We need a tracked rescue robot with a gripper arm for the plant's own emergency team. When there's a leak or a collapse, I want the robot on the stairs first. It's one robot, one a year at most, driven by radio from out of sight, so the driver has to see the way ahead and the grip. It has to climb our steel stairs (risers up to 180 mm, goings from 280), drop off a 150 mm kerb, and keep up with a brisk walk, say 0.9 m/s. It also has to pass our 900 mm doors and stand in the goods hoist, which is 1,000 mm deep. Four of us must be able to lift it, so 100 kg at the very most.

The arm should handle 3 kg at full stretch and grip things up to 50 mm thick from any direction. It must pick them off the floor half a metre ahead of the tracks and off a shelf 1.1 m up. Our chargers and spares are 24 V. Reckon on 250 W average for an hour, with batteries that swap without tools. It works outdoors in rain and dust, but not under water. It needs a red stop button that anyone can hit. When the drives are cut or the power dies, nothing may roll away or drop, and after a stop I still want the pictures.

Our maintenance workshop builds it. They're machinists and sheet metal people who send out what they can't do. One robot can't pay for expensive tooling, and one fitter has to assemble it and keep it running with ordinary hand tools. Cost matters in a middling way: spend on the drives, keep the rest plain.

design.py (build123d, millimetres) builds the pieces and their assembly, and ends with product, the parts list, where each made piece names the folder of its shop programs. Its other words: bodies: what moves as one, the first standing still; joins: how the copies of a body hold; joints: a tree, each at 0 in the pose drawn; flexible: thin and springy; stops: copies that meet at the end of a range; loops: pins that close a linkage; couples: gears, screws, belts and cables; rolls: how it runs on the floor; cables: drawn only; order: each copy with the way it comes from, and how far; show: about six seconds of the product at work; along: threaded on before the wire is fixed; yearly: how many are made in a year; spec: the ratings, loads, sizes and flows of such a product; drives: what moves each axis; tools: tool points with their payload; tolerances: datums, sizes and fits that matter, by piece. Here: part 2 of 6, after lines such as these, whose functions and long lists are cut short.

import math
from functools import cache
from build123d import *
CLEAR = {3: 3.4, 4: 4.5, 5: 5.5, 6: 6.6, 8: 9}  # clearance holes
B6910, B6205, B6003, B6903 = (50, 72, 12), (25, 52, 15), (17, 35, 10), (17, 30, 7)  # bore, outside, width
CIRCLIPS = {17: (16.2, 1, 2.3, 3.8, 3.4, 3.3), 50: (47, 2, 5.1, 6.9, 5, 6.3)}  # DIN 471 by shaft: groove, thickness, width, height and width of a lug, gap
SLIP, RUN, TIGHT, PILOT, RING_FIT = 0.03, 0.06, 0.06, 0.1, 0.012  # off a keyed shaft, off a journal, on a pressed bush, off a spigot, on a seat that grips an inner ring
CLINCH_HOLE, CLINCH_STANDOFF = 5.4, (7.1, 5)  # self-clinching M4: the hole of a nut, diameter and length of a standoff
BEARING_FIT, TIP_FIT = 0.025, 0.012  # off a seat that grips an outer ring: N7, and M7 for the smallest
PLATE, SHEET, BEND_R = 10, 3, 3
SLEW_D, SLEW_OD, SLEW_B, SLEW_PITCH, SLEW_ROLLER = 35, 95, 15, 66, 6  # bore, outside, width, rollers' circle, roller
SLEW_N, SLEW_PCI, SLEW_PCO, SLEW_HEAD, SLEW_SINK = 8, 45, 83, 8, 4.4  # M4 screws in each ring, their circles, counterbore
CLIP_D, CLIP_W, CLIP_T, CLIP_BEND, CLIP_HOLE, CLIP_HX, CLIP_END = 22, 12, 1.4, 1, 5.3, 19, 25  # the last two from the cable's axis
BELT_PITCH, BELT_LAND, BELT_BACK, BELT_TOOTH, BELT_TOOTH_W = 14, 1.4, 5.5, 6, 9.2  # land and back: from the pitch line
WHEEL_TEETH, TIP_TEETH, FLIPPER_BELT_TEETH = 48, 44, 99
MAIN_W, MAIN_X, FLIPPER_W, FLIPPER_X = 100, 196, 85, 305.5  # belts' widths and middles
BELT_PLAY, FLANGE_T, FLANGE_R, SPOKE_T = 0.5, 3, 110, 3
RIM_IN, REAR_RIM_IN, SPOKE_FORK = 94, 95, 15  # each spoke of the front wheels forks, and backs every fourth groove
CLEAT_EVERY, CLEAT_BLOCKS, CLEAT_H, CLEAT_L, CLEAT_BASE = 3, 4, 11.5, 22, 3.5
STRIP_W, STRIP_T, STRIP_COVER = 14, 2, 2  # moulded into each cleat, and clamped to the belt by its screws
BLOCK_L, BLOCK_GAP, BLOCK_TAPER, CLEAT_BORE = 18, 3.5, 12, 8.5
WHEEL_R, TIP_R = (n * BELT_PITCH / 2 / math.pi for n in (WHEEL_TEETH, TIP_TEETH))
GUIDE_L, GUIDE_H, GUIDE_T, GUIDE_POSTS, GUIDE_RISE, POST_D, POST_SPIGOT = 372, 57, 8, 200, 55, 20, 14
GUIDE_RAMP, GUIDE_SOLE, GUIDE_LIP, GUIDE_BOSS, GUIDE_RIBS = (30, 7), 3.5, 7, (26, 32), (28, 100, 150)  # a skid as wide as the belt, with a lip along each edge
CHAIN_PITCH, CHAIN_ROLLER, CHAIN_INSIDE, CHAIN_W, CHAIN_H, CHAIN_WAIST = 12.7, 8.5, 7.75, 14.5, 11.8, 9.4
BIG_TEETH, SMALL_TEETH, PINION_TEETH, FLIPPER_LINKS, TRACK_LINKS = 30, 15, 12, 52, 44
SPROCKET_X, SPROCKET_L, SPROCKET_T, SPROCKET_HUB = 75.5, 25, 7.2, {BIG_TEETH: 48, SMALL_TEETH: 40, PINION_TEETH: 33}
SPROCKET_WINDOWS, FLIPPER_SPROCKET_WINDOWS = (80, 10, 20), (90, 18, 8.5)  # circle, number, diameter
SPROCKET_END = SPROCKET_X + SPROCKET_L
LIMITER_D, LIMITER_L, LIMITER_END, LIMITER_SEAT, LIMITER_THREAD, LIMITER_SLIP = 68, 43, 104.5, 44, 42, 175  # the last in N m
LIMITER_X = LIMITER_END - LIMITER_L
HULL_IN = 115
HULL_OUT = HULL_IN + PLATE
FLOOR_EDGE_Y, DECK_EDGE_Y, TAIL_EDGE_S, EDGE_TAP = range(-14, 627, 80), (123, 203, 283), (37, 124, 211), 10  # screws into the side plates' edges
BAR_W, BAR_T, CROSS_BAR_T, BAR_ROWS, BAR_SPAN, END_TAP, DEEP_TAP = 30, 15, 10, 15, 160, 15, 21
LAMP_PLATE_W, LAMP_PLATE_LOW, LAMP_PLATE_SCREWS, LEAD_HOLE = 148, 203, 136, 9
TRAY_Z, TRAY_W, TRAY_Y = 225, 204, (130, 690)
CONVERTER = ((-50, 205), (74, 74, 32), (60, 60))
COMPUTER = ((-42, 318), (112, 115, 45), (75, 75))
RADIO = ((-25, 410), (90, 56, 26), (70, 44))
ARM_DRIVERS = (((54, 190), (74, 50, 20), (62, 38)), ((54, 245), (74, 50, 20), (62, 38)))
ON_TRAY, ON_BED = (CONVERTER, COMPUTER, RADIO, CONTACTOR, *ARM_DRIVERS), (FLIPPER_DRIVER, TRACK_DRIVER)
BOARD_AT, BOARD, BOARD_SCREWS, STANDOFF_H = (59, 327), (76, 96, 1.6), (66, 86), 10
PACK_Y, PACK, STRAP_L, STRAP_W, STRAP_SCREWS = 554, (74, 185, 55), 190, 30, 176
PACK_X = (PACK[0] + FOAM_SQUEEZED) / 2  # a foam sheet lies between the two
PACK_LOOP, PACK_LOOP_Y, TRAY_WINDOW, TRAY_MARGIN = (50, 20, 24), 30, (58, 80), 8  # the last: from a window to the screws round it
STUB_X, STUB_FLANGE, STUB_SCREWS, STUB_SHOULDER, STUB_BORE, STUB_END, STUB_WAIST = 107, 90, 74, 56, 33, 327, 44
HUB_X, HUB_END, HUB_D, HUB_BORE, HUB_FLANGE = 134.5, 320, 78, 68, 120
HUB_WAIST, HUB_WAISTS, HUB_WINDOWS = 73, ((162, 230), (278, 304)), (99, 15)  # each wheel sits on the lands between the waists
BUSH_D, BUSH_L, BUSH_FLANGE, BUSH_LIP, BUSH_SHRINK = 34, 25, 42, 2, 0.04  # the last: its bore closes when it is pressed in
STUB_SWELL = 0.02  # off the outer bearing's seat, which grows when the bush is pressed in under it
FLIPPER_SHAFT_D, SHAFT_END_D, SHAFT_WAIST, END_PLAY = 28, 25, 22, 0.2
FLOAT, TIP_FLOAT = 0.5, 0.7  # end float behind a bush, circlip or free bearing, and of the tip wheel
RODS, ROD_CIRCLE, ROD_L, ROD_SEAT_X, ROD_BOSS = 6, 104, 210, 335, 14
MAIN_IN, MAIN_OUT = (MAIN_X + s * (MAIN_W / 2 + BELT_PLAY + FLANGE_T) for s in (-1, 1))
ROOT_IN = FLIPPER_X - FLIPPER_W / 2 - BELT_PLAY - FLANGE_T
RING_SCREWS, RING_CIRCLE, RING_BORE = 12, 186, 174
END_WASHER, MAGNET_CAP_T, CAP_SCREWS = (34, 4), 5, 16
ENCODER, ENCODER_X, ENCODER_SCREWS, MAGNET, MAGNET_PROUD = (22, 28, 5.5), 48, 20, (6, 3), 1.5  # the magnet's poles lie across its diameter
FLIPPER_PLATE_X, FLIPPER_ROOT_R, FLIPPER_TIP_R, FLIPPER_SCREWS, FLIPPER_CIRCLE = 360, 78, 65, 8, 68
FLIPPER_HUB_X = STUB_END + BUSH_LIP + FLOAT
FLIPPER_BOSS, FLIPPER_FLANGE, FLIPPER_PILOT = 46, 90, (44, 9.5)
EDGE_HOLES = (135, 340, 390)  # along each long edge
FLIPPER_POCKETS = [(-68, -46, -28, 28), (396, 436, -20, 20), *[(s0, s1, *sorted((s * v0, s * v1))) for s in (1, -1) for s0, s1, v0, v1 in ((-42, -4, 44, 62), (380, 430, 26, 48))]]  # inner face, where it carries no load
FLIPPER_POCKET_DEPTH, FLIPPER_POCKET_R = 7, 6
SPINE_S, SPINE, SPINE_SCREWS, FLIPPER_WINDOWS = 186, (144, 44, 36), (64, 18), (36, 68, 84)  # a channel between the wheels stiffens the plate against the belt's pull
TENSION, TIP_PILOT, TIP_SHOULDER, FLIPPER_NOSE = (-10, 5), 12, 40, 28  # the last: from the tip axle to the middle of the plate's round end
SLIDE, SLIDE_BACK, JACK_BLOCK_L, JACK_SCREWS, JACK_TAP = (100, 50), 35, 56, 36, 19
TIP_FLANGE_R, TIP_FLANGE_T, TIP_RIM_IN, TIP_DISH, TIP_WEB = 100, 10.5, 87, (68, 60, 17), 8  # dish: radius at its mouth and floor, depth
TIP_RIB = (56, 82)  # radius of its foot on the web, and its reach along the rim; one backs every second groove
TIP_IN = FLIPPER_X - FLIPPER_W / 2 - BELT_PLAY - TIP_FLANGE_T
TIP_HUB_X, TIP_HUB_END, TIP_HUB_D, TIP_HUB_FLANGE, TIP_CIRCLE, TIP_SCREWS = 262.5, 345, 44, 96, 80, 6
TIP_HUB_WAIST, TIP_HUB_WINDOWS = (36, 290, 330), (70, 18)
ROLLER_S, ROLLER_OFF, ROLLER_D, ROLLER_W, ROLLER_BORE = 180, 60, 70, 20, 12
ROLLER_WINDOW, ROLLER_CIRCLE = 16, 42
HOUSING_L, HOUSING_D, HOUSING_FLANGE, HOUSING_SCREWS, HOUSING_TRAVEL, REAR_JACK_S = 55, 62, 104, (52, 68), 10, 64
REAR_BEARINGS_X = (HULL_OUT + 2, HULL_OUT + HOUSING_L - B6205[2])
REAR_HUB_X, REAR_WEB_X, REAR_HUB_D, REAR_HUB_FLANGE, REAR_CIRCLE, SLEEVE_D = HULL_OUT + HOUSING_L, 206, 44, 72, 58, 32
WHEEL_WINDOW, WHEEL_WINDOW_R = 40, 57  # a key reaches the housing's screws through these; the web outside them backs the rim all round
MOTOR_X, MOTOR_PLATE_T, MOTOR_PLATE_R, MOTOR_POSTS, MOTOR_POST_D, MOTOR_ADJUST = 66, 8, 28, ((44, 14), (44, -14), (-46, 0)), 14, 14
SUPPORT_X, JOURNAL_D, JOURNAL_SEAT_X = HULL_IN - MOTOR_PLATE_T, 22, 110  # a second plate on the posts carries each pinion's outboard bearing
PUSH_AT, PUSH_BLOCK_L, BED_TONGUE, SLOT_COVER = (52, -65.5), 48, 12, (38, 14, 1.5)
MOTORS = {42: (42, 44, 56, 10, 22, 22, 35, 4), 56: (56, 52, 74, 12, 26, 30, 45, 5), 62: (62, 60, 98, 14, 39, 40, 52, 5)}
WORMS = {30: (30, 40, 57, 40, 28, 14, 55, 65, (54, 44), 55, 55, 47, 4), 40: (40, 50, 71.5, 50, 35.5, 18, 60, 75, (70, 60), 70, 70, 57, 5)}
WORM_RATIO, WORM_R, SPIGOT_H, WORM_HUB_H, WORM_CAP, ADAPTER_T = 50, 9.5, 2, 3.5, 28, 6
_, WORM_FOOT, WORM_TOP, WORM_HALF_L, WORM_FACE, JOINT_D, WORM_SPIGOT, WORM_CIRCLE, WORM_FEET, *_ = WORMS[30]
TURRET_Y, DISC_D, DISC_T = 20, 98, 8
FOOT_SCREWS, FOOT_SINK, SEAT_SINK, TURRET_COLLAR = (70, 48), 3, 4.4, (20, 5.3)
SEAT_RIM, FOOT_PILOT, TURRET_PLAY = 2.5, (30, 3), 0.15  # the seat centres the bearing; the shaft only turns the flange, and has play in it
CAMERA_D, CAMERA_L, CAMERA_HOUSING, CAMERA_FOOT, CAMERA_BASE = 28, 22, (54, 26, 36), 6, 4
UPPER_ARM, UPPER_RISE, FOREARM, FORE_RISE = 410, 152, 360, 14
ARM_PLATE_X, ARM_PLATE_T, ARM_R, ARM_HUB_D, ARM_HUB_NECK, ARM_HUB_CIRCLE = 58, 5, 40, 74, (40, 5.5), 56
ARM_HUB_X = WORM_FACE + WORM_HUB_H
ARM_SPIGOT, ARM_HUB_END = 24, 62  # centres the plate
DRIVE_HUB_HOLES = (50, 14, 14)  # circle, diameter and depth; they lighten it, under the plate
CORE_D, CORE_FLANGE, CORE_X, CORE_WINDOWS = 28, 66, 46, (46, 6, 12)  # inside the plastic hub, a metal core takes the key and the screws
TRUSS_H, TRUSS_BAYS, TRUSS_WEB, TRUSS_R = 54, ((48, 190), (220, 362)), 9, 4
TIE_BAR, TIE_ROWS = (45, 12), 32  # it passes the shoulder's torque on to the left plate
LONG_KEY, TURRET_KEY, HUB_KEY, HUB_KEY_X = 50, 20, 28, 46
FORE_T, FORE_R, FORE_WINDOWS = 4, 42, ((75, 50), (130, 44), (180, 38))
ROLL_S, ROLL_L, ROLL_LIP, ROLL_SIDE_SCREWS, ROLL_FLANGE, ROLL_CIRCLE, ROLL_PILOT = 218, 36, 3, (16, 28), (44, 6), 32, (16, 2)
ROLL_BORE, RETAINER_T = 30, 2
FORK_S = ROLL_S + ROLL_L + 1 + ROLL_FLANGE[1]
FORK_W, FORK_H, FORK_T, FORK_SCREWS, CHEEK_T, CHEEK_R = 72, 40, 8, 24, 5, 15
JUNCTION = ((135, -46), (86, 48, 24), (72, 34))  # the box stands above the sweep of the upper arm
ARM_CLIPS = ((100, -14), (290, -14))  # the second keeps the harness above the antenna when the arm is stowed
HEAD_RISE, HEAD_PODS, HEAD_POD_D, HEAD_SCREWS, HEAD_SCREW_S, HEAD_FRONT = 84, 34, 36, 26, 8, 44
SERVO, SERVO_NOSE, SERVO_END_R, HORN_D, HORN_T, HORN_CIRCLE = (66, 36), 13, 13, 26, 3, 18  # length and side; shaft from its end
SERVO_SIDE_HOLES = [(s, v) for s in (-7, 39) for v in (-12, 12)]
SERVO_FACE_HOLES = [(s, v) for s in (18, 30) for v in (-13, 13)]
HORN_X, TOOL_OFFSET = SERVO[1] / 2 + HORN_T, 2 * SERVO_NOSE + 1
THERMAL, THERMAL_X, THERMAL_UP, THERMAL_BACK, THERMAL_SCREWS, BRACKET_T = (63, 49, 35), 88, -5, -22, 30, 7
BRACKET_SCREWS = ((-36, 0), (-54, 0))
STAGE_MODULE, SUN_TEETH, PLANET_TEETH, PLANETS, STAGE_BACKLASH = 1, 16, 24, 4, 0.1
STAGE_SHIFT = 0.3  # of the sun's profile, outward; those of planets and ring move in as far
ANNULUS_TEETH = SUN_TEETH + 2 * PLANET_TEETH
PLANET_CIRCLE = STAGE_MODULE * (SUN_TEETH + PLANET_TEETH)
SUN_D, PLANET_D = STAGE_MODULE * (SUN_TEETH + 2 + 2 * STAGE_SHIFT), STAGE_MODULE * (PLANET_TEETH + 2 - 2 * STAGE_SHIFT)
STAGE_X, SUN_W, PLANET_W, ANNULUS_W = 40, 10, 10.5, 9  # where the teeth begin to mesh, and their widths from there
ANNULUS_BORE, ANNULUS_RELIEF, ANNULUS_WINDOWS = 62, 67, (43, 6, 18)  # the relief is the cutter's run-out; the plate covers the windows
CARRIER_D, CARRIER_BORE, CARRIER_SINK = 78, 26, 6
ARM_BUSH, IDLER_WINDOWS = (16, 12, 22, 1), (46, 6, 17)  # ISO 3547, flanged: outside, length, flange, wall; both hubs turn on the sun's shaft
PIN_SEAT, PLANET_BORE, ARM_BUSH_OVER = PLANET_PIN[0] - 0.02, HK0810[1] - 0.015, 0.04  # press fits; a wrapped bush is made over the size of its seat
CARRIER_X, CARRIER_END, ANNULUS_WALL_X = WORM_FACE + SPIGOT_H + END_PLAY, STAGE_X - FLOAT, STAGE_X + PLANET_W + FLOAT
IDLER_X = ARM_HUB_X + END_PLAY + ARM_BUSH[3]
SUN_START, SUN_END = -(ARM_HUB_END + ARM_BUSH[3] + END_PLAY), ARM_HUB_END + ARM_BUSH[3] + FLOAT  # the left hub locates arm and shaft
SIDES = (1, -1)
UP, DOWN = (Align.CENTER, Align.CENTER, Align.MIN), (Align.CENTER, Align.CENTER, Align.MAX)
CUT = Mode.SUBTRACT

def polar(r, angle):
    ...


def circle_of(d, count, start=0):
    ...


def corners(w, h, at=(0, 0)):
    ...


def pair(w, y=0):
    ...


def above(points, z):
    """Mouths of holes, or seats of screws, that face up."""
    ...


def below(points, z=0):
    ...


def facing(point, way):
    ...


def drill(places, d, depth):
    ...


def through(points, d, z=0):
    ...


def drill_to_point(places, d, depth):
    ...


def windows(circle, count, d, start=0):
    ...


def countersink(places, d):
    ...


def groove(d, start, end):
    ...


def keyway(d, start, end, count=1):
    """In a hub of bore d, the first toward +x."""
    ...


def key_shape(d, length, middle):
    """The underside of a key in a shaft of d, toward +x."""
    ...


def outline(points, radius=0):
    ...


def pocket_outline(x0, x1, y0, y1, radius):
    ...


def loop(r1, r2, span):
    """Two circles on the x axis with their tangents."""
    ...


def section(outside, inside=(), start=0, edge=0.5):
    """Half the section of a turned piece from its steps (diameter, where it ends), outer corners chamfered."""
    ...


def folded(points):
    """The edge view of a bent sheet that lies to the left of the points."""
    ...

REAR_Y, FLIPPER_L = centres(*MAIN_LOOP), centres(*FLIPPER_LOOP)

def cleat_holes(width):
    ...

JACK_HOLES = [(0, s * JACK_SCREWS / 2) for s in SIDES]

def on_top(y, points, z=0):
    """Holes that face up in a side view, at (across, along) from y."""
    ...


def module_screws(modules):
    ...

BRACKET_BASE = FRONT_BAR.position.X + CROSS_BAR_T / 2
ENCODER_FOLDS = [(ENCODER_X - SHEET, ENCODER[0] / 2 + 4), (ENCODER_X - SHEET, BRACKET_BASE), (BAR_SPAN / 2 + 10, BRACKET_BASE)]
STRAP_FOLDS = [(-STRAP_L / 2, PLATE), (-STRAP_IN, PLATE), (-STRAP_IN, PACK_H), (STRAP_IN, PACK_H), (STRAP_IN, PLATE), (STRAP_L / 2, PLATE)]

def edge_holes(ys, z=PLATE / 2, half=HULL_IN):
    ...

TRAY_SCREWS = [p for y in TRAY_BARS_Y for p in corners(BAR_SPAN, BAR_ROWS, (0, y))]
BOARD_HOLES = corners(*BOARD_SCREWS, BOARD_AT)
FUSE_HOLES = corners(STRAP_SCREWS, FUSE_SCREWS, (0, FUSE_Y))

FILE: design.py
@cache
def make_tray():
    with BuildPart() as tray:
        with BuildSketch():
            with Locations((0, sum(TRAY_Y) / 2)):
                RectangleRounded(TRAY_W, TRAY_Y[1] - TRAY_Y[0], 6)
            with Locations(COMPUTER[0], *corners(PACK[0], PACK[1] / 2, (0, PACK_Y))):
                RectangleRounded(*TRAY_WINDOW, 8, mode=CUT)
            for at, _, (across, along) in (CONVERTER, RADIO, *ARM_DRIVERS, (BOARD_AT, BOARD, BOARD_SCREWS)):
                with Locations(at):
                    RectangleRounded(across - 2 * TRAY_MARGIN, along, 8, mode=CUT)
        extrude(amount=SHEET)
        through(TRAY_SCREWS, CLEAR[5])
        through(module_screws(ON_TRAY), CLEAR[4])
        through(BOARD_HOLES, CLEAR[3])
        through(pair(STRAP_SCREWS, PACK_Y) + FUSE_HOLES, CLINCH_HOLE)
    return tray.part


@cache
def make_battery_frame():
    with BuildPart() as frame:
        with BuildSketch():
            RectangleRounded(TRAY_W, PACK[1] + 17, 6)
            RectangleRounded(2 * PACK_X + PACK[0] + 0.6, PACK[1] + 0.6, 1, mode=CUT)
        extrude(amount=PLATE)
        through(pair(STRAP_SCREWS) + [(x, y - PACK_Y) for x, y in FUSE_HOLES], CLEAR[4])
    return frame.part


@cache
def make_battery_strap():
    with BuildPart() as strap:
        extrude(folded(STRAP_FOLDS), STRAP_W / 2, both=True)
        drill([facing((x, PLATE + SHEET, 0), (0, 1, 0)) for x, _ in pair(STRAP_SCREWS)], CLEAR[4], SHEET)
    return strap.part


@cache
def make_battery_mat(length, thickness, width=2 * PACK_X + PACK[0]):
    with BuildPart() as mat:
        with BuildSketch():
            RectangleRounded(width, length, 3)
        extrude(amount=thickness)
    return mat.part


@cache
def make_control_board():
    with BuildPart() as board:
        with BuildSketch():
            Rectangle(*BOARD[:2])
        extrude(amount=BOARD[2])
        through(corners(*BOARD_SCREWS), 3.2)
    return board.part


BRACKET_FOOT = [facing((BAR_SPAN / 2, BRACKET_BASE + SHEET, z), (0, 1, 0)) for z, _ in pair(BAR_ROWS)]
BRACKET_LEG = [facing((ENCODER_X - SHEET, 0, z), (-1, 0, 0)) for z, _ in pair(ENCODER_SCREWS)]


@cache
def make_encoder_bracket():
    with BuildPart() as bracket:
        extrude(folded(ENCODER_FOLDS), BAR_W / 2, both=True)
        drill(BRACKET_FOOT, CLEAR[5], SHEET)
        drill(BRACKET_LEG, CLEAR[3], SHEET)
    return bracket.part


# ---- Wheels and axles: z runs outward, from the hull's middle
def belt_tooth(play=0):
    """A tooth of the belt, or with play its groove; x points outward from the pitch line."""
    half, tip = BELT_TOOTH_W / 2 + play, -BELT_LAND - BELT_TOOTH - play
    a, b, c, d = (-BELT_LAND + 1, half + 0.2), (tip + 3, half - 0.8), (tip + 3, 0.8 - half), (-BELT_LAND + 1, -half - 0.2)
    return Face(Wire([Edge.make_line(a, b), Edge.make_three_point_arc(b, (tip, 0), c), Edge.make_line(c, d), Edge.make_line(d, a)]))


def toothed_rim(radius, teeth, inside, start):
    with BuildSketch(Plane.XY.offset(start), mode=Mode.PRIVATE) as rim:
        Circle(radius - BELT_LAND)
        with PolarLocations(radius, teeth):
            add(belt_tooth(0.4), mode=CUT)
        Circle(inside, mode=CUT)
    return rim.sketch


def spokes(start):
    """A tube on the front hub, with bosses for the tie rods; from each boss a forked spoke runs to the rim."""
    root = Vector(ROD_CIRCLE / 2, 0)
    with BuildSketch(Plane.XY.offset(start), mode=Mode.PRIVATE) as star:
        Circle(HUB_D / 2 + SPOKE_T)
        with PolarLocations(0, RODS):
            Rectangle(root.X, 2 * SPOKE_T, align=(Align.MIN, Align.CENTER))
            for side in SIDES:
                prong = polar(RIM_IN + 1.5, side * SPOKE_FORK) - root
                with Locations(Pos(root) * Rot(0, 0, math.degrees(math.atan2(prong.Y, prong.X)))):
                    Rectangle(prong.length, SPOKE_T, align=(Align.MIN, Align.CENTER))
        with PolarLocations(root.X, RODS):
            Circle(ROD_BOSS / 2)
            Circle(CLEAR[6] / 2, mode=CUT)
        Circle(HUB_D / 2 + 0.2, mode=CUT)
    return star.sketch


RING_HOLES = circle_of(RING_CIRCLE, RING_SCREWS, 15)


def ring_bosses(mouths):
    with Locations(*mouths):
        Cylinder(4.5, 12, align=DOWN)
    drill(mouths, 2.3, 9)


def wheel_flange(start, inside=RIM_IN):
    return section([(2 * FLANGE_R, start + FLANGE_T)], [(2 * inside, start + FLANGE_T)], start, 1)


@cache
def make_front_wheel():
    width = MAIN_OUT - MAIN_IN
    with BuildPart() as wheel:
        extrude(toothed_rim(WHEEL_R, WHEEL_TEETH, RIM_IN, FLANGE_T), width - 2 * FLANGE_T)
        revolve([wheel_flange(0), wheel_flange(width - FLANGE_T)], Axis.Z)
        extrude(spokes(0), width)
    return wheel.part


@cache
def make_flipper_wheel():
    width = FLIPPER_W + 2 * BELT_PLAY
    with BuildPart() as wheel:
        extrude(toothed_rim(WHEEL_R, WHEEL_TEETH, RIM_IN, FLANGE_T), width)
        revolve(wheel_flange(FLANGE_T + width), Axis.Z)
        extrude(spokes(FLANGE_T), ROD_SEAT_X - ROOT_IN - FLANGE_T)
        with BuildSketch():  # pads that pass the ring and meet the spacer
            with PolarLocations(ROD_CIRCLE / 2, RODS):
                Circle(ROD_BOSS / 2)
                Circle(CLEAR[6] / 2, mode=CUT)
        extrude(amount=FLANGE_T)
        ring_bosses(below(RING_HOLES, FLANGE_T))
    return wheel.part


@cache
def make_flange_ring():
    with BuildPart() as ring:
        with BuildSketch():
            Circle(FLANGE_R)
            Circle(RING_BORE / 2, mode=CUT)
        extrude(amount=FLANGE_T)
        through(RING_HOLES, CLEAR[3])
    return ring.part


@cache
def make_wheel_spacer():
    with BuildPart() as spacer:
        with BuildSketch():
            Circle(HUB_FLANGE / 2 + 2)
            Circle(HUB_D / 2 + 0.2, mode=CUT)
        extrude(amount=ROOT_IN - MAIN_OUT)
        through(circle_of(ROD_CIRCLE, RODS), CLEAR[6])
        windows(HUB_WINDOWS[0], RODS, HUB_WINDOWS[1], 180 / RODS)
    return spacer.part


@cache
def make_rear_wheel():
    """Its outer flange is a ring that comes off, so that the belt slides on."""
    width, web = MAIN_OUT - MAIN_IN, REAR_WEB_X - MAIN_IN
    with BuildPart() as wheel:
        extrude(toothed_rim(WHEEL_R, WHEEL_TEETH, REAR_RIM_IN, FLANGE_T), width - 2 * FLANGE_T)
        revolve(wheel_flange(0, REAR_RIM_IN), Axis.Z)
        ring_bosses(above(RING_HOLES, width - FLANGE_T))
        with BuildSketch(Plane.XY.offset(web)):
            Circle(REAR_RIM_IN + 1)
            Circle(REAR_HUB_D / 2 + 0.2, mode=CUT)
            with PolarLocations(WHEEL_WINDOW_R, 6):
                Circle(WHEEL_WINDOW / 2, mode=CUT)
        extrude(amount=PLATE)
        through(circle_of(REAR_CIRCLE, 6, 30), CLEAR[6])
    return wheel.part


@cache
def make_tip_wheel():
    mouth, floor, depth = TIP_DISH
    foot, reach = TIP_RIB
    width = FLIPPER_W + 2 * (BELT_PLAY + TIP_FLANGE_T)
    with BuildPart() as wheel:
        with BuildSketch(Plane.XZ) as dished:  # inner flange, dish and web
            Polygon((TIP_HUB_D / 2 + 0.2, depth), (floor, depth), (mouth - 3, 3), (mouth, 3), (mouth, 0), (TIP_FLANGE_R, 0), (TIP_FLANGE_R, TIP_FLANGE_T), (TIP_RIM_IN, TIP_FLANGE_T),
                    (TIP_RIM_IN, TIP_WEB), (mouth, TIP_WEB), (floor + 4, depth + TIP_WEB), (TIP_HUB_D / 2 + 0.2, depth + TIP_WEB), align=None)
            fillet(dished.vertices().sort_by_distance((TIP_FLANGE_R, 0))[0], TIP_FLANGE_T - 1.5)
        revolve(axis=Axis.Z)
        with BuildSketch(Plane.XZ) as outer:
            Polygon((TIP_RIM_IN, width - TIP_FLANGE_T), (TIP_FLANGE_R, width - TIP_FLANGE_T), (TIP_FLANGE_R, width), (TIP_RIM_IN, width), align=None)
            fillet(outer.vertices().sort_by_distance((TIP_FLANGE_R, width))[0], TIP_FLANGE_T - 1.5)
        revolve(axis=Axis.Z)
        extrude(toothed_rim(TIP_R, TIP_TEETH, TIP_RIM_IN, TIP_FLANGE_T), width - 2 * TIP_FLANGE_T)
        with BuildSketch(Plane.XZ):  # ribs from the web to the rim
            Polygon((foot, depth + TIP_WEB), (mouth - 2, TIP_WEB), (TIP_RIM_IN + 1, TIP_WEB), (TIP_RIM_IN + 1, reach), align=None)
        rib = extrude(amount=SPOKE_T / 2, both=True, mode=Mode.PRIVATE)
        with PolarLocations(0, TIP_TEETH // 2):
            add(rib)
        through(circle_of(TIP_CIRCLE, TIP_SCREWS), CLEAR[5])
    return wheel.part


@cache
def make_cleat_strip(width):
    with BuildPart() as strip:
        with BuildSketch():
            RectangleRounded(width - 2 * STRIP_COVER, STRIP_W, 3)
        extrude(amount=STRIP_T)
        through(cleat_holes(width), CLEAR[4])
    return strip.part


@cache
def make_cleat(width):
    with BuildPart() as cleat:
        with BuildSketch():
            RectangleRounded(width, CLEAT_L, 2)
        extrude(amount=CLEAT_BASE, taper=BLOCK_TAPER)
        with BuildSketch(Plane.XY.offset(CLEAT_BASE)):
            with Locations(*cleat_holes(width)):
                RectangleRounded(width / CLEAT_BLOCKS - BLOCK_GAP, BLOCK_L, 3)
        extrude(amount=CLEAT_H - CLEAT_BASE, taper=BLOCK_TAPER)
        with BuildSketch():  # room for the strip
            RectangleRounded(width - 2 * STRIP_COVER, STRIP_W, 3)
        extrude(amount=STRIP_T, mode=CUT)
        with Locations(*above(cleat_holes(width), CLEAT_H)):
            Cone(CLEAT_BORE / 2, CLEAT_BORE / 2 + 0.5, CLEAT_H - STRIP_T, align=DOWN, mode=CUT)
    return cleat.part


@cache
def make_guide_rail():
    """Under the hull's middle it backs the belt over its whole width; z from the belt's middle."""
    face = WHEEL_R - BELT_LAND - BELT_TOOTH - GUIDE_RISE - 0.1  # the belt's teeth slide here
    (ramp, lift), inside = GUIDE_RAMP, MAIN_W / 2 + 2 * BELT_PLAY
    profile = lambda *steps: outline([(s * (GUIDE_L / 2 - x), face - y) for s in SIDES for x, y in steps[::s]], 1)
    with BuildPart() as rail:
        extrude(profile((ramp, 0), (0, lift), (0, lift + GUIDE_SOLE), (ramp, GUIDE_SOLE)), inside + FLANGE_T, both=True)
        with BuildSketch(Plane.XY.offset(inside), Plane.XY.offset(-inside - FLANGE_T)):
            add(profile((ramp + 20, -GUIDE_LIP), (ramp + 2, 2)))
        extrude(amount=FLANGE_T)
        with BuildSketch():  # web
            add(profile((ramp, 2), (0, lift + 2), (0, 20), (55, GUIDE_H)))
            with Locations((0, face - GUIDE_H / 2)), GridLocations(2 * GUIDE_RIBS[0], 0, 3, 1):
                SlotOverall(46, 32, mode=CUT)
        extrude(amount=GUIDE_T / 2, both=True)
        with BuildSketch(*[Plane.YZ.offset(s * x) for s in SIDES for x in GUIDE_RIBS]):
            add(outline([(face - y, s * z) for s in SIDES for y, z in ((2, inside), (GUIDE_H - 17, GUIDE_T / 2))[::s]]))
        extrude(amount=SPOKE_T / 2, both=True)
        with Locations(*pair(GUIDE_POSTS)):
            Cylinder(GUIDE_BOSS[0] / 2, GUIDE_BOSS[1])
        through(pair(GUIDE_POSTS), POST_SPIGOT + 0.4)
    return rail.part


GUIDE_X = MAIN_X - GUIDE_BOSS[1] / 2
POST_END = GUIDE_X + GUIDE_BOSS[1] + 0.5


@cache
def make_guide_post():
    """The screw clamps the post, not the rail."""
    with BuildPart() as post:
        revolve(section([(POST_D, GUIDE_X), (POST_SPIGOT, POST_END)], [(CLEAR[8], POST_END)], HULL_OUT), Axis.Z)
    return post.part


@cache
def make_sleeve(d, bore, length):
    with BuildPart() as sleeve:
        revolve(section([(d, length)], [(bore, length)]), Axis.Z)
    return sleeve.part


@cache
def make_roller():
    with BuildPart() as roller:
        revolve(section([(ROLLER_D, ROLLER_W)], [(ROLLER_BORE, ROLLER_W)]), Axis.Z)
        through(circle_of(ROLLER_CIRCLE, 6), ROLLER_WINDOW)
    return roller.part


def roller_gap():
    """Between two teeth of a sprocket; x points outward from the pitch circle."""
    seat = CHAIN_ROLLER / 2 + 0.1
    a, b = polar(seat, 110), polar(seat, -110)
    c, d = b + polar(6, -20), a + polar(6, 20)
    return Face(Wire([Edge.make_three_point_arc(a, (-seat, 0), b), Edge.make_line(b, c), Edge.make_line(c, d), Edge.make_line(d, a)]))


def pitch_radius(teeth):
    return CHAIN_PITCH / 2 / math.sin(math.pi / teeth)


def sprocket_outside(teeth):
    return round(2 * pitch_radius(teeth) + 6)


def roller_gaps(teeth):
    with BuildSketch(mode=Mode.PRIVATE) as gaps:
        with PolarLocations(pitch_radius(teeth), teeth):
            add(roller_gap())
    return gaps.sketch


@cache
def make_sprocket(teeth, bore):
    """For chain ISO 606 08B-1."""
    with BuildPart() as sprocket:
        revolve(section([(SPROCKET_HUB[teeth], SPROCKET_L - SPROCKET_T), (sprocket_outside(teeth), SPROCKET_L)], [(bore, SPROCKET_L)]), Axis.Z)
        extrude(roller_gaps(teeth), SPROCKET_L, mode=CUT)
        keyway(bore, 0, SPROCKET_L)
        if teeth == BIG_TEETH:
            windows(*SPROCKET_WINDOWS)
    return sprocket.part


@cache
def make_flipper_sprocket():
    """A plate for chain ISO 606 08B-1; the limiter's linings squeeze its hard anodised faces."""
    with BuildPart() as sprocket:
        revolve(section([(sprocket_outside(BIG_TEETH), SPROCKET_T)], [(LIMITER_SEAT, SPROCKET_T)]), Axis.Z)
        extrude(roller_gaps(BIG_TEETH), SPROCKET_T, mode=CUT)
        windows(*FLIPPER_SPROCKET_WINDOWS)
    return sprocket.part


@cache
def make_stub_axle():
    seat, waist = B6910[0], (HUB_X + B6910[2] + 6, HUB_END - B6910[2] - 4)
    with BuildPart() as axle:
        revolve(section([(STUB_FLANGE, HULL_IN), (STUB_SHOULDER - RUN, HUB_X), (seat, waist[0] - 2), (seat - STUB_SWELL, STUB_END)],
                        [(BUSH_D, STUB_X + BUSH_L + 1), (STUB_BORE, STUB_END - BUSH_L - 1), (BUSH_D, STUB_END)], STUB_X), Axis.Z)
        revolve(groove(CIRCLIPS[seat][0], HUB_END + FLOAT - 0.15, HUB_END + FLOAT + CIRCLIPS[seat][1]), Axis.Z, mode=CUT)  # circlip DIN 471 50 x 2
        revolve(groove(STUB_WAIST, *waist), Axis.Z, mode=CUT)
        through(circle_of(STUB_SCREWS, 6), 6, STUB_X)
    return axle.part


@cache
def make_bush():
    with BuildPart() as bush:
        revolve(section([(BUSH_D + TIGHT, 0), (BUSH_FLANGE, BUSH_LIP)], [(FLIPPER_SHAFT_D + BUSH_SHRINK, BUSH_LIP)], -BUSH_L), Axis.Z)
    return bush.part


@cache
def make_front_hub():
    seat, width = B6910[1] - BEARING_FIT, B6910[2]
    with BuildPart() as hub:
        revolve(section([(HUB_FLANGE, MAIN_IN), (HUB_D, HUB_END)], [(seat, HUB_X + width), (HUB_BORE, HUB_END - width), (seat, HUB_END)], HUB_X), Axis.Z)
        for waist in HUB_WAISTS:
            revolve(groove(HUB_WAIST, *waist), Axis.Z, mode=CUT)
        through(circle_of(ROD_CIRCLE, RODS), 6, HUB_X)
        windows(HUB_WINDOWS[0], RODS, HUB_WINDOWS[1], 180 / RODS)
    return hub.part


SPROCKET_KEY = (22, SPROCKET_X + SPROCKET_L / 2)  # length and middle
FLIPPER_END = FLIPPER_PLATE_X + FLIPPER_PILOT[1]
FLIPPER_KEY, FLIPPER_KEYS_X = 36, ((LIMITER_X + LIMITER_END) / 2, (FLIPPER_HUB_X + FLIPPER_END) / 2)  # two in the limiter and two in the hub
REAR_END = REAR_WEB_X + PLATE
REAR_KEY = (25, (REAR_HUB_X + REAR_END) / 2)
CAP_HOLES = [(0, s * CAP_SCREWS / 2) for s in SIDES]

@cache
def make_flipper_shaft():
    start, end = LIMITER_X + 0.5, FLIPPER_END - 0.5
    with BuildPart() as shaft:
        revolve(section([(SHAFT_END_D - SLIP, LIMITER_END), (FLIPPER_SHAFT_D - RUN, FLIPPER_HUB_X), (SHAFT_END_D - SLIP, end)], (), start), Axis.Z)
        revolve(groove(SHAFT_WAIST, STUB_X + BUSH_L + 5, STUB_END - BUSH_L - 5), Axis.Z, mode=CUT)
        for middle in FLIPPER_KEYS_X:
            for turn in (0, 180):
                extrude(Rot(0, 0, turn) * key_shape(SHAFT_END_D, FLIPPER_KEY, middle), PLATE, mode=CUT)
        drill(below(CAP_HOLES, start), 4, END_TAP)
        drill(above([(0, 0)], end), 8, DEEP_TAP)
    return shaft.part


@cache
def make_magnet_cap():
    with BuildPart() as cap:
        revolve(section([(END_WASHER[0], MAGNET_CAP_T)]), Axis.Z)
        through(CAP_HOLES, CLEAR[4])
        drill(below([(0, 0)]), MAGNET[0] + 0.1, MAGNET[1] - MAGNET_PROUD)
    return cap.part


@cache
def make_end_washer():
    with BuildPart() as washer:
        with BuildSketch():
            Circle(END_WASHER[0] / 2)
        extrude(amount=END_WASHER[1])
        Hole(CLEAR[8] / 2)
    return washer.part


@cache
def make_flipper_hub():
    with BuildPart() as hub:
        revolve(section([(FLIPPER_BOSS, FLIPPER_PLATE_X - PLATE), (FLIPPER_FLANGE, FLIPPER_PLATE_X), (FLIPPER_PILOT[0] - PILOT, FLIPPER_END)], [(SHAFT_END_D, FLIPPER_END)], FLIPPER_HUB_X), Axis.Z)
        keyway(SHAFT_END_D, FLIPPER_HUB_X, FLIPPER_END, 2)
        through(circle_of(FLIPPER_CIRCLE, FLIPPER_SCREWS, 22.5), 6, FLIPPER_PLATE_X)
    return hub.part


ROLLERS = [(ROLLER_S, s * ROLLER_OFF) for s in SIDES]
TIP_JACK = Pos(FLIPPER_L + SLIDE[0] - SLIDE_BACK + TENSION[1] + BAR_T / 2, 0)
SPINE_FOLDS = [(-SPINE[1] / 2, SPINE[2]), (-SPINE[1] / 2, 0), (SPINE[1] / 2, 0), (SPINE[1] / 2, SPINE[2])]
SPINE_HOLES = [(k * SPINE_SCREWS[0], s * SPINE_SCREWS[1] / 2) for k in (-1, 0, 1) for s in SIDES]


@cache
def make_flipper_plate():
    lean = math.degrees(math.asin((FLIPPER_ROOT_R - FLIPPER_TIP_R) / (FLIPPER_L + FLIPPER_NOSE)))
    edges = [(polar(1, s * (90 - lean)), polar(1, -s * lean)) for s in SIDES]
    with BuildPart() as plate:
        with BuildSketch():
            add(loop(FLIPPER_ROOT_R, FLIPPER_TIP_R, FLIPPER_L + FLIPPER_NOSE))
            with Locations((FLIPPER_L + sum(TENSION) / 2, 0)):
                SlotCenterToCenter(TENSION[1] - TENSION[0], TIP_PILOT + 0.3, mode=CUT)
        extrude(amount=PLATE)
        with BuildSketch():
            for pocket in FLIPPER_POCKETS:
                add(pocket_outline(*pocket, FLIPPER_POCKET_R))
        extrude(amount=FLIPPER_POCKET_DEPTH, mode=CUT)
        through(corners(*FLIPPER_WINDOWS[1:], (ROLLER_S, 0)), FLIPPER_WINDOWS[0])
        through([(SPINE_S + s, v) for s, v in SPINE_HOLES], 6)
        drill([facing(out * FLIPPER_ROOT_R + way * s + Vector(0, 0, PLATE / 2), out) for out, way in edges for s in EDGE_HOLES], 4, EDGE_TAP)
        Hole(FLIPPER_PILOT[0] / 2 + PILOT)
        through(circle_of(FLIPPER_CIRCLE, FLIPPER_SCREWS, 22.5) + ROLLERS, CLEAR[6])
        through([(TIP_JACK * Pos(p)).position for p in JACK_HOLES], 5)
    return plate.part


@cache
def make_flipper_spine():
    with BuildPart() as spine:
        extrude(folded(SPINE_FOLDS), SPINE[0] / 2, both=True)
        drill(on_top(0, SPINE_HOLES, SHEET), CLEAR[6], SHEET)
    return spine.part


@cache
def make_jack_block(hole, length=JACK_BLOCK_L):
    """With a plain hole its screw pulls, with a tapped one it pushes."""
    with BuildPart() as block:
        Box(BAR_T, length, BAR_T, align=UP)
        through(JACK_HOLES, CLEAR[5])
        drill([facing((BAR_T / 2, 0, BAR_T / 2), (1, 0, 0))], hole, BAR_T)
    return block.part


@cache
def make_slide_block():
    with BuildPart() as block:
        with Locations((SLIDE[0] / 2 - SLIDE_BACK, 0)):
            Box(*SLIDE, BAR_T, align=UP)
        Hole(CLEAR[8] / 2)
        drill([facing((SLIDE[0] - SLIDE_BACK, 0, BAR_T / 2), (1, 0, 0))], 6, JACK_TAP)
    return block.part


@cache
def make_tip_axle():
    end = FLIPPER_PLATE_X + PLATE - 0.5
    with BuildPart() as axle:
        revolve(section([(B6003[0], TIP_HUB_END), (22, TIP_HUB_END + 2), (TIP_SHOULDER, FLIPPER_PLATE_X), (TIP_PILOT, end)], (), TIP_HUB_X - TIP_FLOAT), Axis.Z)
        drill(below([(0, 0)], TIP_HUB_X - TIP_FLOAT), 6, END_TAP)
        drill(above([(0, 0)], end), 8, DEEP_TAP)
    return axle.part


@cache
def make_tip_hub():
    seat, width = B6003[1] - TIP_FIT, B6003[2]
    web = TIP_IN + TIP_DISH[2] + TIP_WEB
    with BuildPart() as hub:
        revolve(section([(TIP_HUB_D, web), (TIP_HUB_FLANGE, web + DISC_T), (TIP_HUB_D, TIP_HUB_END)], [(seat, TIP_HUB_X + width), (30, TIP_HUB_END - width), (seat, TIP_HUB_END)], TIP_HUB_X), Axis.Z)
        revolve(groove(*TIP_HUB_WAIST), Axis.Z, mode=CUT)
        through(circle_of(TIP_CIRCLE, TIP_SCREWS), 5, web)
        windows(TIP_HUB_WINDOWS[0], TIP_SCREWS, TIP_HUB_WINDOWS[1], 180 / TIP_SCREWS)
    return hub.part


ROLLER_X = FLIPPER_X - ROLLER_W / 2


@cache
def make_roller_axle():
    with BuildPart() as axle:
        revolve(section([(ROLLER_BORE - 0.1, ROLLER_X + ROLLER_W + 0.3), (20, FLIPPER_PLATE_X)], (), ROLLER_X - 0.3), Axis.Z)
        drill(below([(0, 0)], ROLLER_X - 0.3) + above([(0, 0)], FLIPPER_PLATE_X), 6, END_TAP)
    return axle.part


@cache
def make_rear_housing():
    """The outer bearing is pressed in; the inner one floats."""
    seat, width = B6205[1] - BEARING_FIT, B6205[2]
    inner, outer = (x - HULL_OUT for x in REAR_BEARINGS_X)
    with BuildPart() as housing:
        revolve(section([(HOUSING_FLANGE, BAR_T), (HOUSING_D, HOUSING_L)], [(B6205[1], inner + width + FLOAT), (46, outer), (seat, HOUSING_L)]), Axis.Z)
        with BuildSketch():
            with Locations(*corners(*HOUSING_SCREWS)):
                SlotCenterToCenter(HOUSING_TRAVEL, CLEAR[6])
        extrude(amount=BAR_T, mode=CUT)
        drill([facing((HOUSING_FLANGE / 2, 0, BAR_T / 2), (1, 0, 0))], 6, JACK_TAP)
    return housing.part


@cache
def make_rear_shaft():
    start, end = SPROCKET_X + 0.5, REAR_END - 0.5
    with BuildPart() as shaft:
        revolve(section([(SHAFT_END_D - SLIP, REAR_BEARINGS_X[0]), (SHAFT_END_D, REAR_BEARINGS_X[0] + B6205[2]), (31, REAR_BEARINGS_X[1]), (SHAFT_END_D, REAR_HUB_X), (SHAFT_END_D - SLIP, end)], (), start), Axis.Z)
        for key in (SPROCKET_KEY, REAR_KEY):
            extrude(key_shape(SHAFT_END_D, *key), PLATE, mode=CUT)
        drill(below([(0, 0)], start) + above([(0, 0)], end), 8, DEEP_TAP)
    return shaft.part


@cache
def make_rear_hub():
    with BuildPart() as hub:
        revolve(section([(SLEEVE_D + 1, REAR_HUB_X + 2), (REAR_HUB_D, REAR_WEB_X - PLATE), (REAR_HUB_FLANGE, REAR_WEB_X), (REAR_HUB_D, REAR_END)], [(SHAFT_END_D, REAR_END)], REAR_HUB_X), Axis.Z)
        keyway(SHAFT_END_D, REAR_HUB_X, REAR_END)
        through(circle_of(REAR_CIRCLE, 6, 30), 6, REAR_WEB_X)
    return hub.part


def motor_holes(size):
    return circle_of(MOTORS[size][6], 4, 0 if size < 62 else 45)


def post_plate(*middle):
    """An outline round the three motor posts, by the points of one flank between them."""
    (front, half), _, (rear, _) = MOTOR_POSTS
    flank = [(front + 8, half + 8), *middle, (rear - 8, 8)]
    return outline(flank + [(x, -y) for x, y in flank[::-1]], 8)


@cache
def make_track_motor_plate():
    with BuildPart() as plate:
        extrude(post_plate((22, MOTOR_PLATE_R), (-24, MOTOR_PLATE_R)), MOTOR_PLATE_T)
        Hole(MOTORS[62][5] / 2 + PILOT)
        through(motor_holes(62), CLEAR[5])
        through(MOTOR_POSTS, 6)
    return plate.part


@cache
def make_pinion_support():
    """It finds its place on the bearing before the post screws clamp it; the outer ring floats in its bore."""
    with BuildPart() as plate:
        extrude(post_plate((-10, MOTOR_POSTS[0][1] + 8)), MOTOR_PLATE_T)
        Hole(B6903[1] / 2)
        through(MOTOR_POSTS, CLEAR[6])
    return plate.part


@cache
def make_pinion_journal():
    """A cap on the end of the motor's shaft: it clamps the pinion, and carries the outboard bearing."""
    shaft, length = MOTORS[62][3:5]
    end = SUPPORT_X + B6903[2]
    with BuildPart() as journal:
        revolve(section([(JOURNAL_D, SUPPORT_X), (B6903[0] + RING_FIT, end)], [(shaft, MOTOR_X + length + 0.5), (0, JOURNAL_SEAT_X), (10, end)], SPROCKET_END, 0.3), Axis.Z)
        through([(0, 0)], CLEAR[5], end)
    return journal.part


@cache
def make_slot_cover():
    with BuildPart() as cover:
        with BuildSketch():
            SlotOverall(*SLOT_COVER[:2])
        extrude(amount=SLOT_COVER[2])
        Hole(CLEAR[6] / 2)
    return cover.part


@cache
def make_motor_adapter(box, motor):
    *_, side, screws, thread = WORMS[box]
    *_, pilot, _, screw = MOTORS[motor]
    with BuildPart() as plate:
        with BuildSketch():
            RectangleRounded(side, side, 2)
        extrude(amount=ADAPTER_T)
        Hole(pilot / 2 + PILOT)
        through(corners(screws, screws), CLEAR[thread])
        through(motor_holes(motor), CLEAR[screw])
        countersink(above(motor_holes(motor), ADAPTER_T), screw)
    return plate.part


# ---- Turret
@cache
def make_bearing_seat():
    with BuildPart() as seat:
        top = DISC_T + SEAT_RIM
        revolve(section([(DISC_D, top)], [(WORM_SPIGOT, SPIGOT_H + 0.2), (30, DISC_T - 1), (SLEW_PITCH + SLEW_ROLLER, DISC_T), (SLEW_OD, top)], edge=0.4), Axis.Z)
        through(circle_of(WORM_CIRCLE, 4, 45), CLEAR[6])
        drill(above(circle_of(WORM_CIRCLE, 4, 45), DISC_T), 11, SEAT_SINK)
        through(circle_of(SLEW_PCO, SLEW_N, 22.5), 4)
    return seat.part


@cache
def make_turret_flange():
    pilot, top = SLEW_B - 1, DISC_T + FOOT_PILOT[1]
    with BuildPart() as flange:
        revolve(section([(SLEW_D - SLIP, 0), (SLEW_PITCH - SLEW_ROLLER, 1), (DISC_D, DISC_T), (FOOT_PILOT[0] - PILOT, top)], [(JOINT_D, top)], -pilot), Axis.Z)
        keyway(JOINT_D, -pilot, top)
        through(circle_of(SLEW_PCI, SLEW_N, 22.5), CLEAR[4])
        countersink(above(circle_of(SLEW_PCI, SLEW_N, 22.5), DISC_T), 4)
        through(corners(*FOOT_SCREWS), 5)
    return flange.part


@cache
def make_shoulder_foot():
    with BuildPart() as foot:
        revolve(section([(DISC_D, DISC_T)], [(FOOT_PILOT[0], DISC_T)]), Axis.Z)
        through(corners(*WORM_FEET[::-1]), CLEAR[6])
        countersink(below(corners(*WORM_FEET[::-1])), 6)
        through(corners(*FOOT_SCREWS), CLEAR[5])
        drill(above(corners(*FOOT_SCREWS), DISC_T), 10, FOOT_SINK)
    return foot.part


TURRET_TOP = ARM_HUB_X + TURRET_COLLAR[1] + TURRET_KEY + 2
TURRET_KEYS = ((LONG_KEY, 0), (TURRET_KEY, TURRET_TOP - TURRET_KEY / 2 - 1))
JOINT_KEYS = ((LONG_KEY, 0), (HUB_KEY, HUB_KEY_X), (HUB_KEY, -HUB_KEY_X))


@cache
def make_turret_shaft():
    with BuildPart() as shaft:
        revolve(section([(JOINT_D - SLIP, ARM_HUB_X), (TURRET_COLLAR[0], ARM_HUB_X + TURRET_COLLAR[1]), (JOINT_D - TURRET_PLAY, TURRET_TOP)], (), END_PLAY - ARM_HUB_X), Axis.Z)
        for key in TURRET_KEYS:
            extrude(key_shape(JOINT_D, *key), PLATE, mode=CUT)
        drill(below([(0, 0)], END_PLAY - ARM_HUB_X), 5, END_TAP)
    return shaft.part


CAMERA_FEET = pair(WORM_FEET[1], WORM_FEET[0] / 2)


@cache
def make_camera_housing():
    width, depth, height = CAMERA_HOUSING
    with BuildPart() as housing:
        with BuildSketch():
            RectangleRounded(width + 2, 2 * WORM_HALF_L - 4, 3)
        extrude(amount=CAMERA_FOOT)
        with BuildSketch(Plane.XZ.offset(WORM_HALF_L)) as front:
            Rectangle(width, height, align=(Align.CENTER, Align.MIN))
            chamfer(front.vertices().group_by(Axis.Y)[-1], 7)
        extrude(amount=-depth)
        drill([facing((0, -WORM_HALF_L, height / 2), (0, -1, 0))], CAMERA_D + 0.2, CAMERA_L)
        drill([facing((0, -WORM_HALF_L, height / 2), (0, -1, 0))], LEAD_HOLE + 7, depth)
        through(CAMERA_FEET, CLEAR[6])
    return housing.part


# ---- Arm: x along the link, y up, z across
@cache
def make_joint_shaft():
    end = ARM_HUB_END - END_PLAY
    with BuildPart() as shaft:
        revolve(section([(JOINT_D - SLIP, end)], (), -end), Axis.Z)
        for key in JOINT_KEYS:
            extrude(key_shape(JOINT_D, *key), PLATE, mode=CUT)
        drill(above([(0, 0)], end) + below([(0, 0)], -end), 5, END_TAP)
    return shaft.part


HUB_OUTSIDE = [(ARM_HUB_NECK[0], ARM_HUB_X + ARM_HUB_NECK[1]), (ARM_HUB_D, ARM_PLATE_X)]
CORE_OUTSIDE = [(CORE_D + PILOT, CORE_X), (CORE_FLANGE, ARM_PLATE_X), (ARM_SPIGOT - PILOT, ARM_HUB_END)]


@cache
def make_drive_hub():
    with BuildPart() as hub:
        revolve(section([*HUB_OUTSIDE, (ARM_SPIGOT - PILOT, ARM_HUB_END)], [(JOINT_D, ARM_HUB_END)], ARM_HUB_X, 0.8), Axis.Z)
        keyway(JOINT_D, ARM_HUB_X, ARM_HUB_END)
        drill(above(circle_of(ARM_HUB_CIRCLE, 6, 30), ARM_PLATE_X), 5, END_TAP + 1)
        drill_to_point(above(circle_of(DRIVE_HUB_HOLES[0], 6), ARM_PLATE_X), *DRIVE_HUB_HOLES[1:])
    return hub.part


@cache
def make_hub_core():
    with BuildPart() as core:
        revolve(section(CORE_OUTSIDE, [(JOINT_D, ARM_HUB_END)], ARM_HUB_X + END_PLAY), Axis.Z)
        keyway(JOINT_D, ARM_HUB_X, ARM_HUB_END)
        through(circle_of(ARM_HUB_CIRCLE, 6, 30), 5)
        windows(*CORE_WINDOWS)
    return core.part


@cache
def make_plastic_hub():
    end = ARM_PLATE_X - END_PLAY
    with BuildPart() as hub:
        revolve(section([HUB_OUTSIDE[0], (ARM_HUB_D, end)], [(CORE_D, CORE_X), (CORE_FLANGE + 0.4, end)], ARM_HUB_X + FLOAT, 0.8), Axis.Z)
    return hub.part


def gear_outline(teeth, shift, backlash):
    """A wheel of the planetary stage with a tooth on +x; the teeth stand proud of their blank."""
    with BuildSketch(mode=Mode.PRIVATE) as wheel:
        Circle(STAGE_MODULE * (teeth / 2 + shift - 1.25))
        with PolarLocations(0, teeth):
            add(gear_tooth(STAGE_MODULE, teeth, backlash, shift, 1.25))
    return wheel.sketch


SUN_OUTSIDE = [(JOINT_D - SLIP, ARM_HUB_X), (SUN_D, STAGE_X + SUN_W), (JOINT_D - SLIP, SUN_END)]
ANNULUS_OUTSIDE = [(ARM_HUB_D, ARM_PLATE_X), (ARM_SPIGOT - PILOT, ARM_HUB_END)]


@cache
def make_sun_shaft():
    """The sun is cut on it, and bears against the end of the gearbox's hollow shaft."""
    with BuildPart() as shaft:
        revolve(section(SUN_OUTSIDE, (), SUN_START), Axis.Z)
        extrude(gear_outline(SUN_TEETH, STAGE_SHIFT, STAGE_BACKLASH), SUN_END + 1, both=True, mode=Mode.INTERSECT)
        extrude(key_shape(JOINT_D, LONG_KEY, 0), PLATE, mode=CUT)
        drill(above([(0, 0)], SUN_END) + below([(0, 0)], SUN_START), 5, END_TAP)
    return shaft.part


@cache
def make_planet_carrier():
    with BuildPart() as carrier:
        revolve(section([(CARRIER_D, CARRIER_END)], [(WORM_SPIGOT, CARRIER_X), (CARRIER_BORE, CARRIER_END)], WORM_FACE, 0.4), Axis.Z)
        through(circle_of(WORM_CIRCLE, 4, 45), CLEAR[6])
        drill(above(circle_of(WORM_CIRCLE, 4, 45), CARRIER_END), 11, CARRIER_SINK)
        through(circle_of(PLANET_CIRCLE, PLANETS), PIN_SEAT)
    return carrier.part


@cache
def make_planet():
    with BuildPart() as planet:
        revolve(section([(PLANET_D, PLANET_W)], [(PLANET_BORE, PLANET_W)]), Axis.Z)
        extrude(gear_outline(PLANET_TEETH, -STAGE_SHIFT, STAGE_BACKLASH), PLANET_W, mode=Mode.INTERSECT)
    return planet.part


def annulus_gaps():
    return gear_outline(ANNULUS_TEETH, -STAGE_SHIFT, -STAGE_BACKLASH)


@cache
def make_ring_hub():
    """The shoulder's right hub: a cup with the ring's teeth inside."""
    with BuildPart() as hub:
        revolve(section(ANNULUS_OUTSIDE, [(ANNULUS_BORE, ANNULUS_WALL_X), (ARM_BUSH[0], ARM_HUB_END)], STAGE_X), Axis.Z)
        drill(above([(0, 0)], ANNULUS_WALL_X), ANNULUS_RELIEF, ANNULUS_WALL_X - STAGE_X - ANNULUS_W)
        extrude(Pos(0, 0, STAGE_X) * annulus_gaps(), ANNULUS_W, mode=CUT)
        drill(above(circle_of(ARM_HUB_CIRCLE, 6, 30), ARM_PLATE_X), 5, ARM_PLATE_X - ANNULUS_WALL_X)
        drill(above(circle_of(*ANNULUS_WINDOWS[:2]), ARM_PLATE_X), ANNULUS_WINDOWS[2], ARM_PLATE_X - ANNULUS_WALL_X)
    return hub.part


@cache
def make_idler_core():
    """In the shoulder's left hub; it has a bush at each end."""
    with BuildPart() as core:
        revolve(section(CORE_OUTSIDE, [(ARM_BUSH[0], ARM_HUB_END)], IDLER_X), Axis.Z)
        through(circle_of(ARM_HUB_CIRCLE, 6, 30), 5)
        windows(*IDLER_WINDOWS)
    return core.part


ARM_HUB_SCREWS = [(s + x, y) for s in (0, UPPER_ARM) for x, y in circle_of(ARM_HUB_CIRCLE, 6, 30)]
TIE_SCREWS = [(UPPER_ARM / 2, s * TIE_ROWS / 2) for s in SIDES]


@cache
def make_upper_arm_plate():
    with BuildPart() as plate:
        with BuildSketch():
            add(loop(ARM_R, ARM_R, UPPER_ARM))
            for start, end in TRUSS_BAYS:  # three triangles in each bay
                step = (end - start - 2 * TRUSS_WEB) / 4
                for k, way in enumerate((1, -1, 1)):
                    x = start + step + k * (step + TRUSS_WEB)
                    add(outline([(x - step, -way * TRUSS_H / 2), (x + step, -way * TRUSS_H / 2), (x, way * (TRUSS_H / 2 + TRUSS_R))], TRUSS_R), mode=CUT)
        extrude(amount=ARM_PLATE_T)
        through([(0, 0), (UPPER_ARM, 0)], ARM_SPIGOT + 2 * PILOT)
        through(ARM_HUB_SCREWS + TIE_SCREWS, CLEAR[5])
        through([(s, v - CLIP_HX) for s, v in ARM_CLIPS], 5)
    return plate.part


@cache
def make_tie_bar():
    with BuildPart() as bar:
        Box(*TIE_BAR, 2 * ARM_PLATE_X)
        drill(above(pair(TIE_ROWS), ARM_PLATE_X) + below(pair(TIE_ROWS), -ARM_PLATE_X), 5, END_TAP + 1)
    return bar.part


ROLL_SCREWS = corners(*ROLL_SIDE_SCREWS, (ROLL_S + ROLL_L / 2 + 2, 0))


@cache
def make_forearm_plate(side):
    with BuildPart() as plate:
        with BuildSketch() as shape:
            add(loop(FORE_R, WORM_FACE, ROLL_S))
            with Locations((ROLL_S + ROLL_L / 2, 0)):
                Rectangle(ROLL_L, 2 * WORM_FACE)
            fillet(shape.vertices().group_by(Axis.X)[-1], 3)
            if side > 0:  # an ear for the junction box
                with Locations(JUNCTION[0]):
                    RectangleRounded(*JUNCTION[1][:2], 4)
        extrude(amount=FORE_T)
        for s, d in FORE_WINDOWS:
            through([(s, 0)], d)
        Hole(WORM_SPIGOT / 2 + PILOT)
        through(circle_of(WORM_CIRCLE, 4, 45), CLEAR[6])
        through(ROLL_SCREWS + module_screws([JUNCTION] * (side > 0)), CLEAR[4])
    return plate.part


@cache
def make_roll_housing():
    with BuildPart() as housing:
        Box(2 * WORM_FACE, 2 * WORM_FACE, ROLL_L, align=UP)
        drill(below([(0, 0)]), B6003[1], ROLL_L - ROLL_LIP)
        Hole(ROLL_BORE / 2)
        drill(below(corners(WORMS[30][11], WORMS[30][11])), 4, END_TAP - 1)
        drill([facing((side * WORM_FACE, y, s - ROLL_S), (side, 0, 0)) for side in SIDES for s, y in ROLL_SCREWS], 4, 11)
        drill([facing((x, WORM_FACE, HEAD_SCREW_S), (0, 1, 0)) for x, _ in pair(HEAD_SCREWS)], 4, 11)
    return housing.part


@cache
def make_roll_retainer():
    """It bears on the outer ring only, and leaves room for the circlip's lugs."""
    *_, side, screws, thread = WORMS[30]
    with BuildPart() as retainer:
        with BuildSketch():
            RectangleRounded(side, side, 2)
        extrude(amount=RETAINER_T)
        Hole(ROLL_BORE / 2)
        through(corners(screws, screws), CLEAR[thread])
    return retainer.part


@cache
def make_roll_shaft():
    seat, face = B6003[0], FORK_S - ROLL_S
    with BuildPart() as shaft:
        revolve(section([(seat, ROLL_L - ROLL_LIP), (22, face - ROLL_FLANGE[1]), (ROLL_FLANGE[0], face), (ROLL_PILOT[0], face + ROLL_PILOT[1])],
                        [(MOTORS[42][3], face + ROLL_PILOT[1])], -3), Axis.Z)
        revolve(groove(CIRCLIPS[seat][0], -1.1 - END_PLAY, -END_PLAY), Axis.Z, mode=CUT)  # circlip DIN 471 17 x 1
        keyway(MOTORS[42][3], -3, face + ROLL_PILOT[1])
        through(circle_of(ROLL_CIRCLE, 4, 45), 4)
    return shaft.part


@cache
def make_fork_base():
    with BuildPart() as base:
        with BuildSketch():
            Rectangle(FORK_W, FORK_H)
        extrude(amount=FORK_T)
        Hole(ROLL_PILOT[0] / 2 + PILOT)
        through(circle_of(ROLL_CIRCLE, 4, 45), CLEAR[4])
        drill(edge_holes([s * FORK_SCREWS / 2 for s in SIDES], FORK_T / 2, FORK_W / 2), 4, 11)
    return base.part


HORN_HOLES = circle_of(HORN_CIRCLE, 4, 45)
CHEEK_SCREWS = [(FORK_S + FORK_T / 2 - FOREARM, s * FORK_SCREWS / 2) for s in SIDES]


@cache
def make_fork_cheek():
    with BuildPart() as cheek:
        with BuildSketch():
            add(Pos(-60, 0) * loop(FORK_H / 2, CHEEK_R, 60))
            with Locations((FORK_S - FOREARM, 0)):
                Rectangle(FOREARM - FORK_S - 60, FORK_H, align=(Align.MIN, Align.CENTER))
            with Locations((-76, 0)):
                Circle(10, mode=CUT)
        extrude(amount=CHEEK_T)
        through(HORN_HOLES, CLEAR[3])
        through(CHEEK_SCREWS, CLEAR[4])
        through(BRACKET_SCREWS, 4)
    return cheek.part


@cache
def make_horn_spacer():
    with BuildPart() as spacer:
        Cylinder(HORN_D / 2 + 0.5, FORK_W / 2 - HORN_X, align=UP)
        through(HORN_HOLES, CLEAR[3])
    return spacer.part


WRIST_SCREWS = [(-s, v) for s, v in SERVO_FACE_HOLES] + [(TOOL_OFFSET + s, v) for s, v in SERVO_SIDE_HOLES]


@cache
def make_wrist_plate():
    with BuildPart() as plate:
        with BuildSketch():
            with Locations((17, 0)):
                RectangleRounded(108, SERVO[1], 4)
        extrude(amount=SHEET - 1)
        Hole(HORN_D / 2 + 1)
        through(WRIST_SCREWS, CLEAR[3])
    return plate.part


@cache
def make_sensor_head():
    """z along the forearm, from the roll housing's rear face."""
    pods, back = pair(HEAD_PODS, HEAD_RISE), HEAD_FRONT - CAMERA_L - 3
    with BuildPart() as head:
        with Locations((0, WORM_FACE + CAMERA_BASE / 2, 0)):
            Box(HEAD_SCREWS + 14, CAMERA_BASE, ROLL_L, align=UP)
        with BuildSketch(Plane.XY.offset(back)):
            add(outline([(18, WORM_FACE), (12, HEAD_RISE - 25), (HEAD_PODS / 2, HEAD_RISE), (-HEAD_PODS / 2, HEAD_RISE), (-12, HEAD_RISE - 25), (-18, WORM_FACE)]))
        extrude(amount=PLATE)
        with BuildSketch(Plane.XY.offset(back)):
            with Locations(*pods):
                Circle(HEAD_POD_D / 2)
        extrude(amount=HEAD_FRONT - back)
        drill(above(pods, HEAD_FRONT), CAMERA_D + 0.2, CAMERA_L)
        through(pods, LEAD_HOLE)
        drill([facing((x, WORM_FACE + CAMERA_BASE, HEAD_SCREW_S), (0, 1, 0)) for x, _ in pair(HEAD_SCREWS)], CLEAR[4], CAMERA_BASE)
    return head.part


CHEEK_OUT = FORK_W / 2 + CHEEK_T
THERMAL_HOLES = [(THERMAL_X + x, THERMAL_UP) for x, _ in pair(THERMAL_SCREWS)]
BRACKET_HOLES = [facing((CHEEK_OUT + BRACKET_T, v, s), (1, 0, 0)) for s, v in BRACKET_SCREWS]
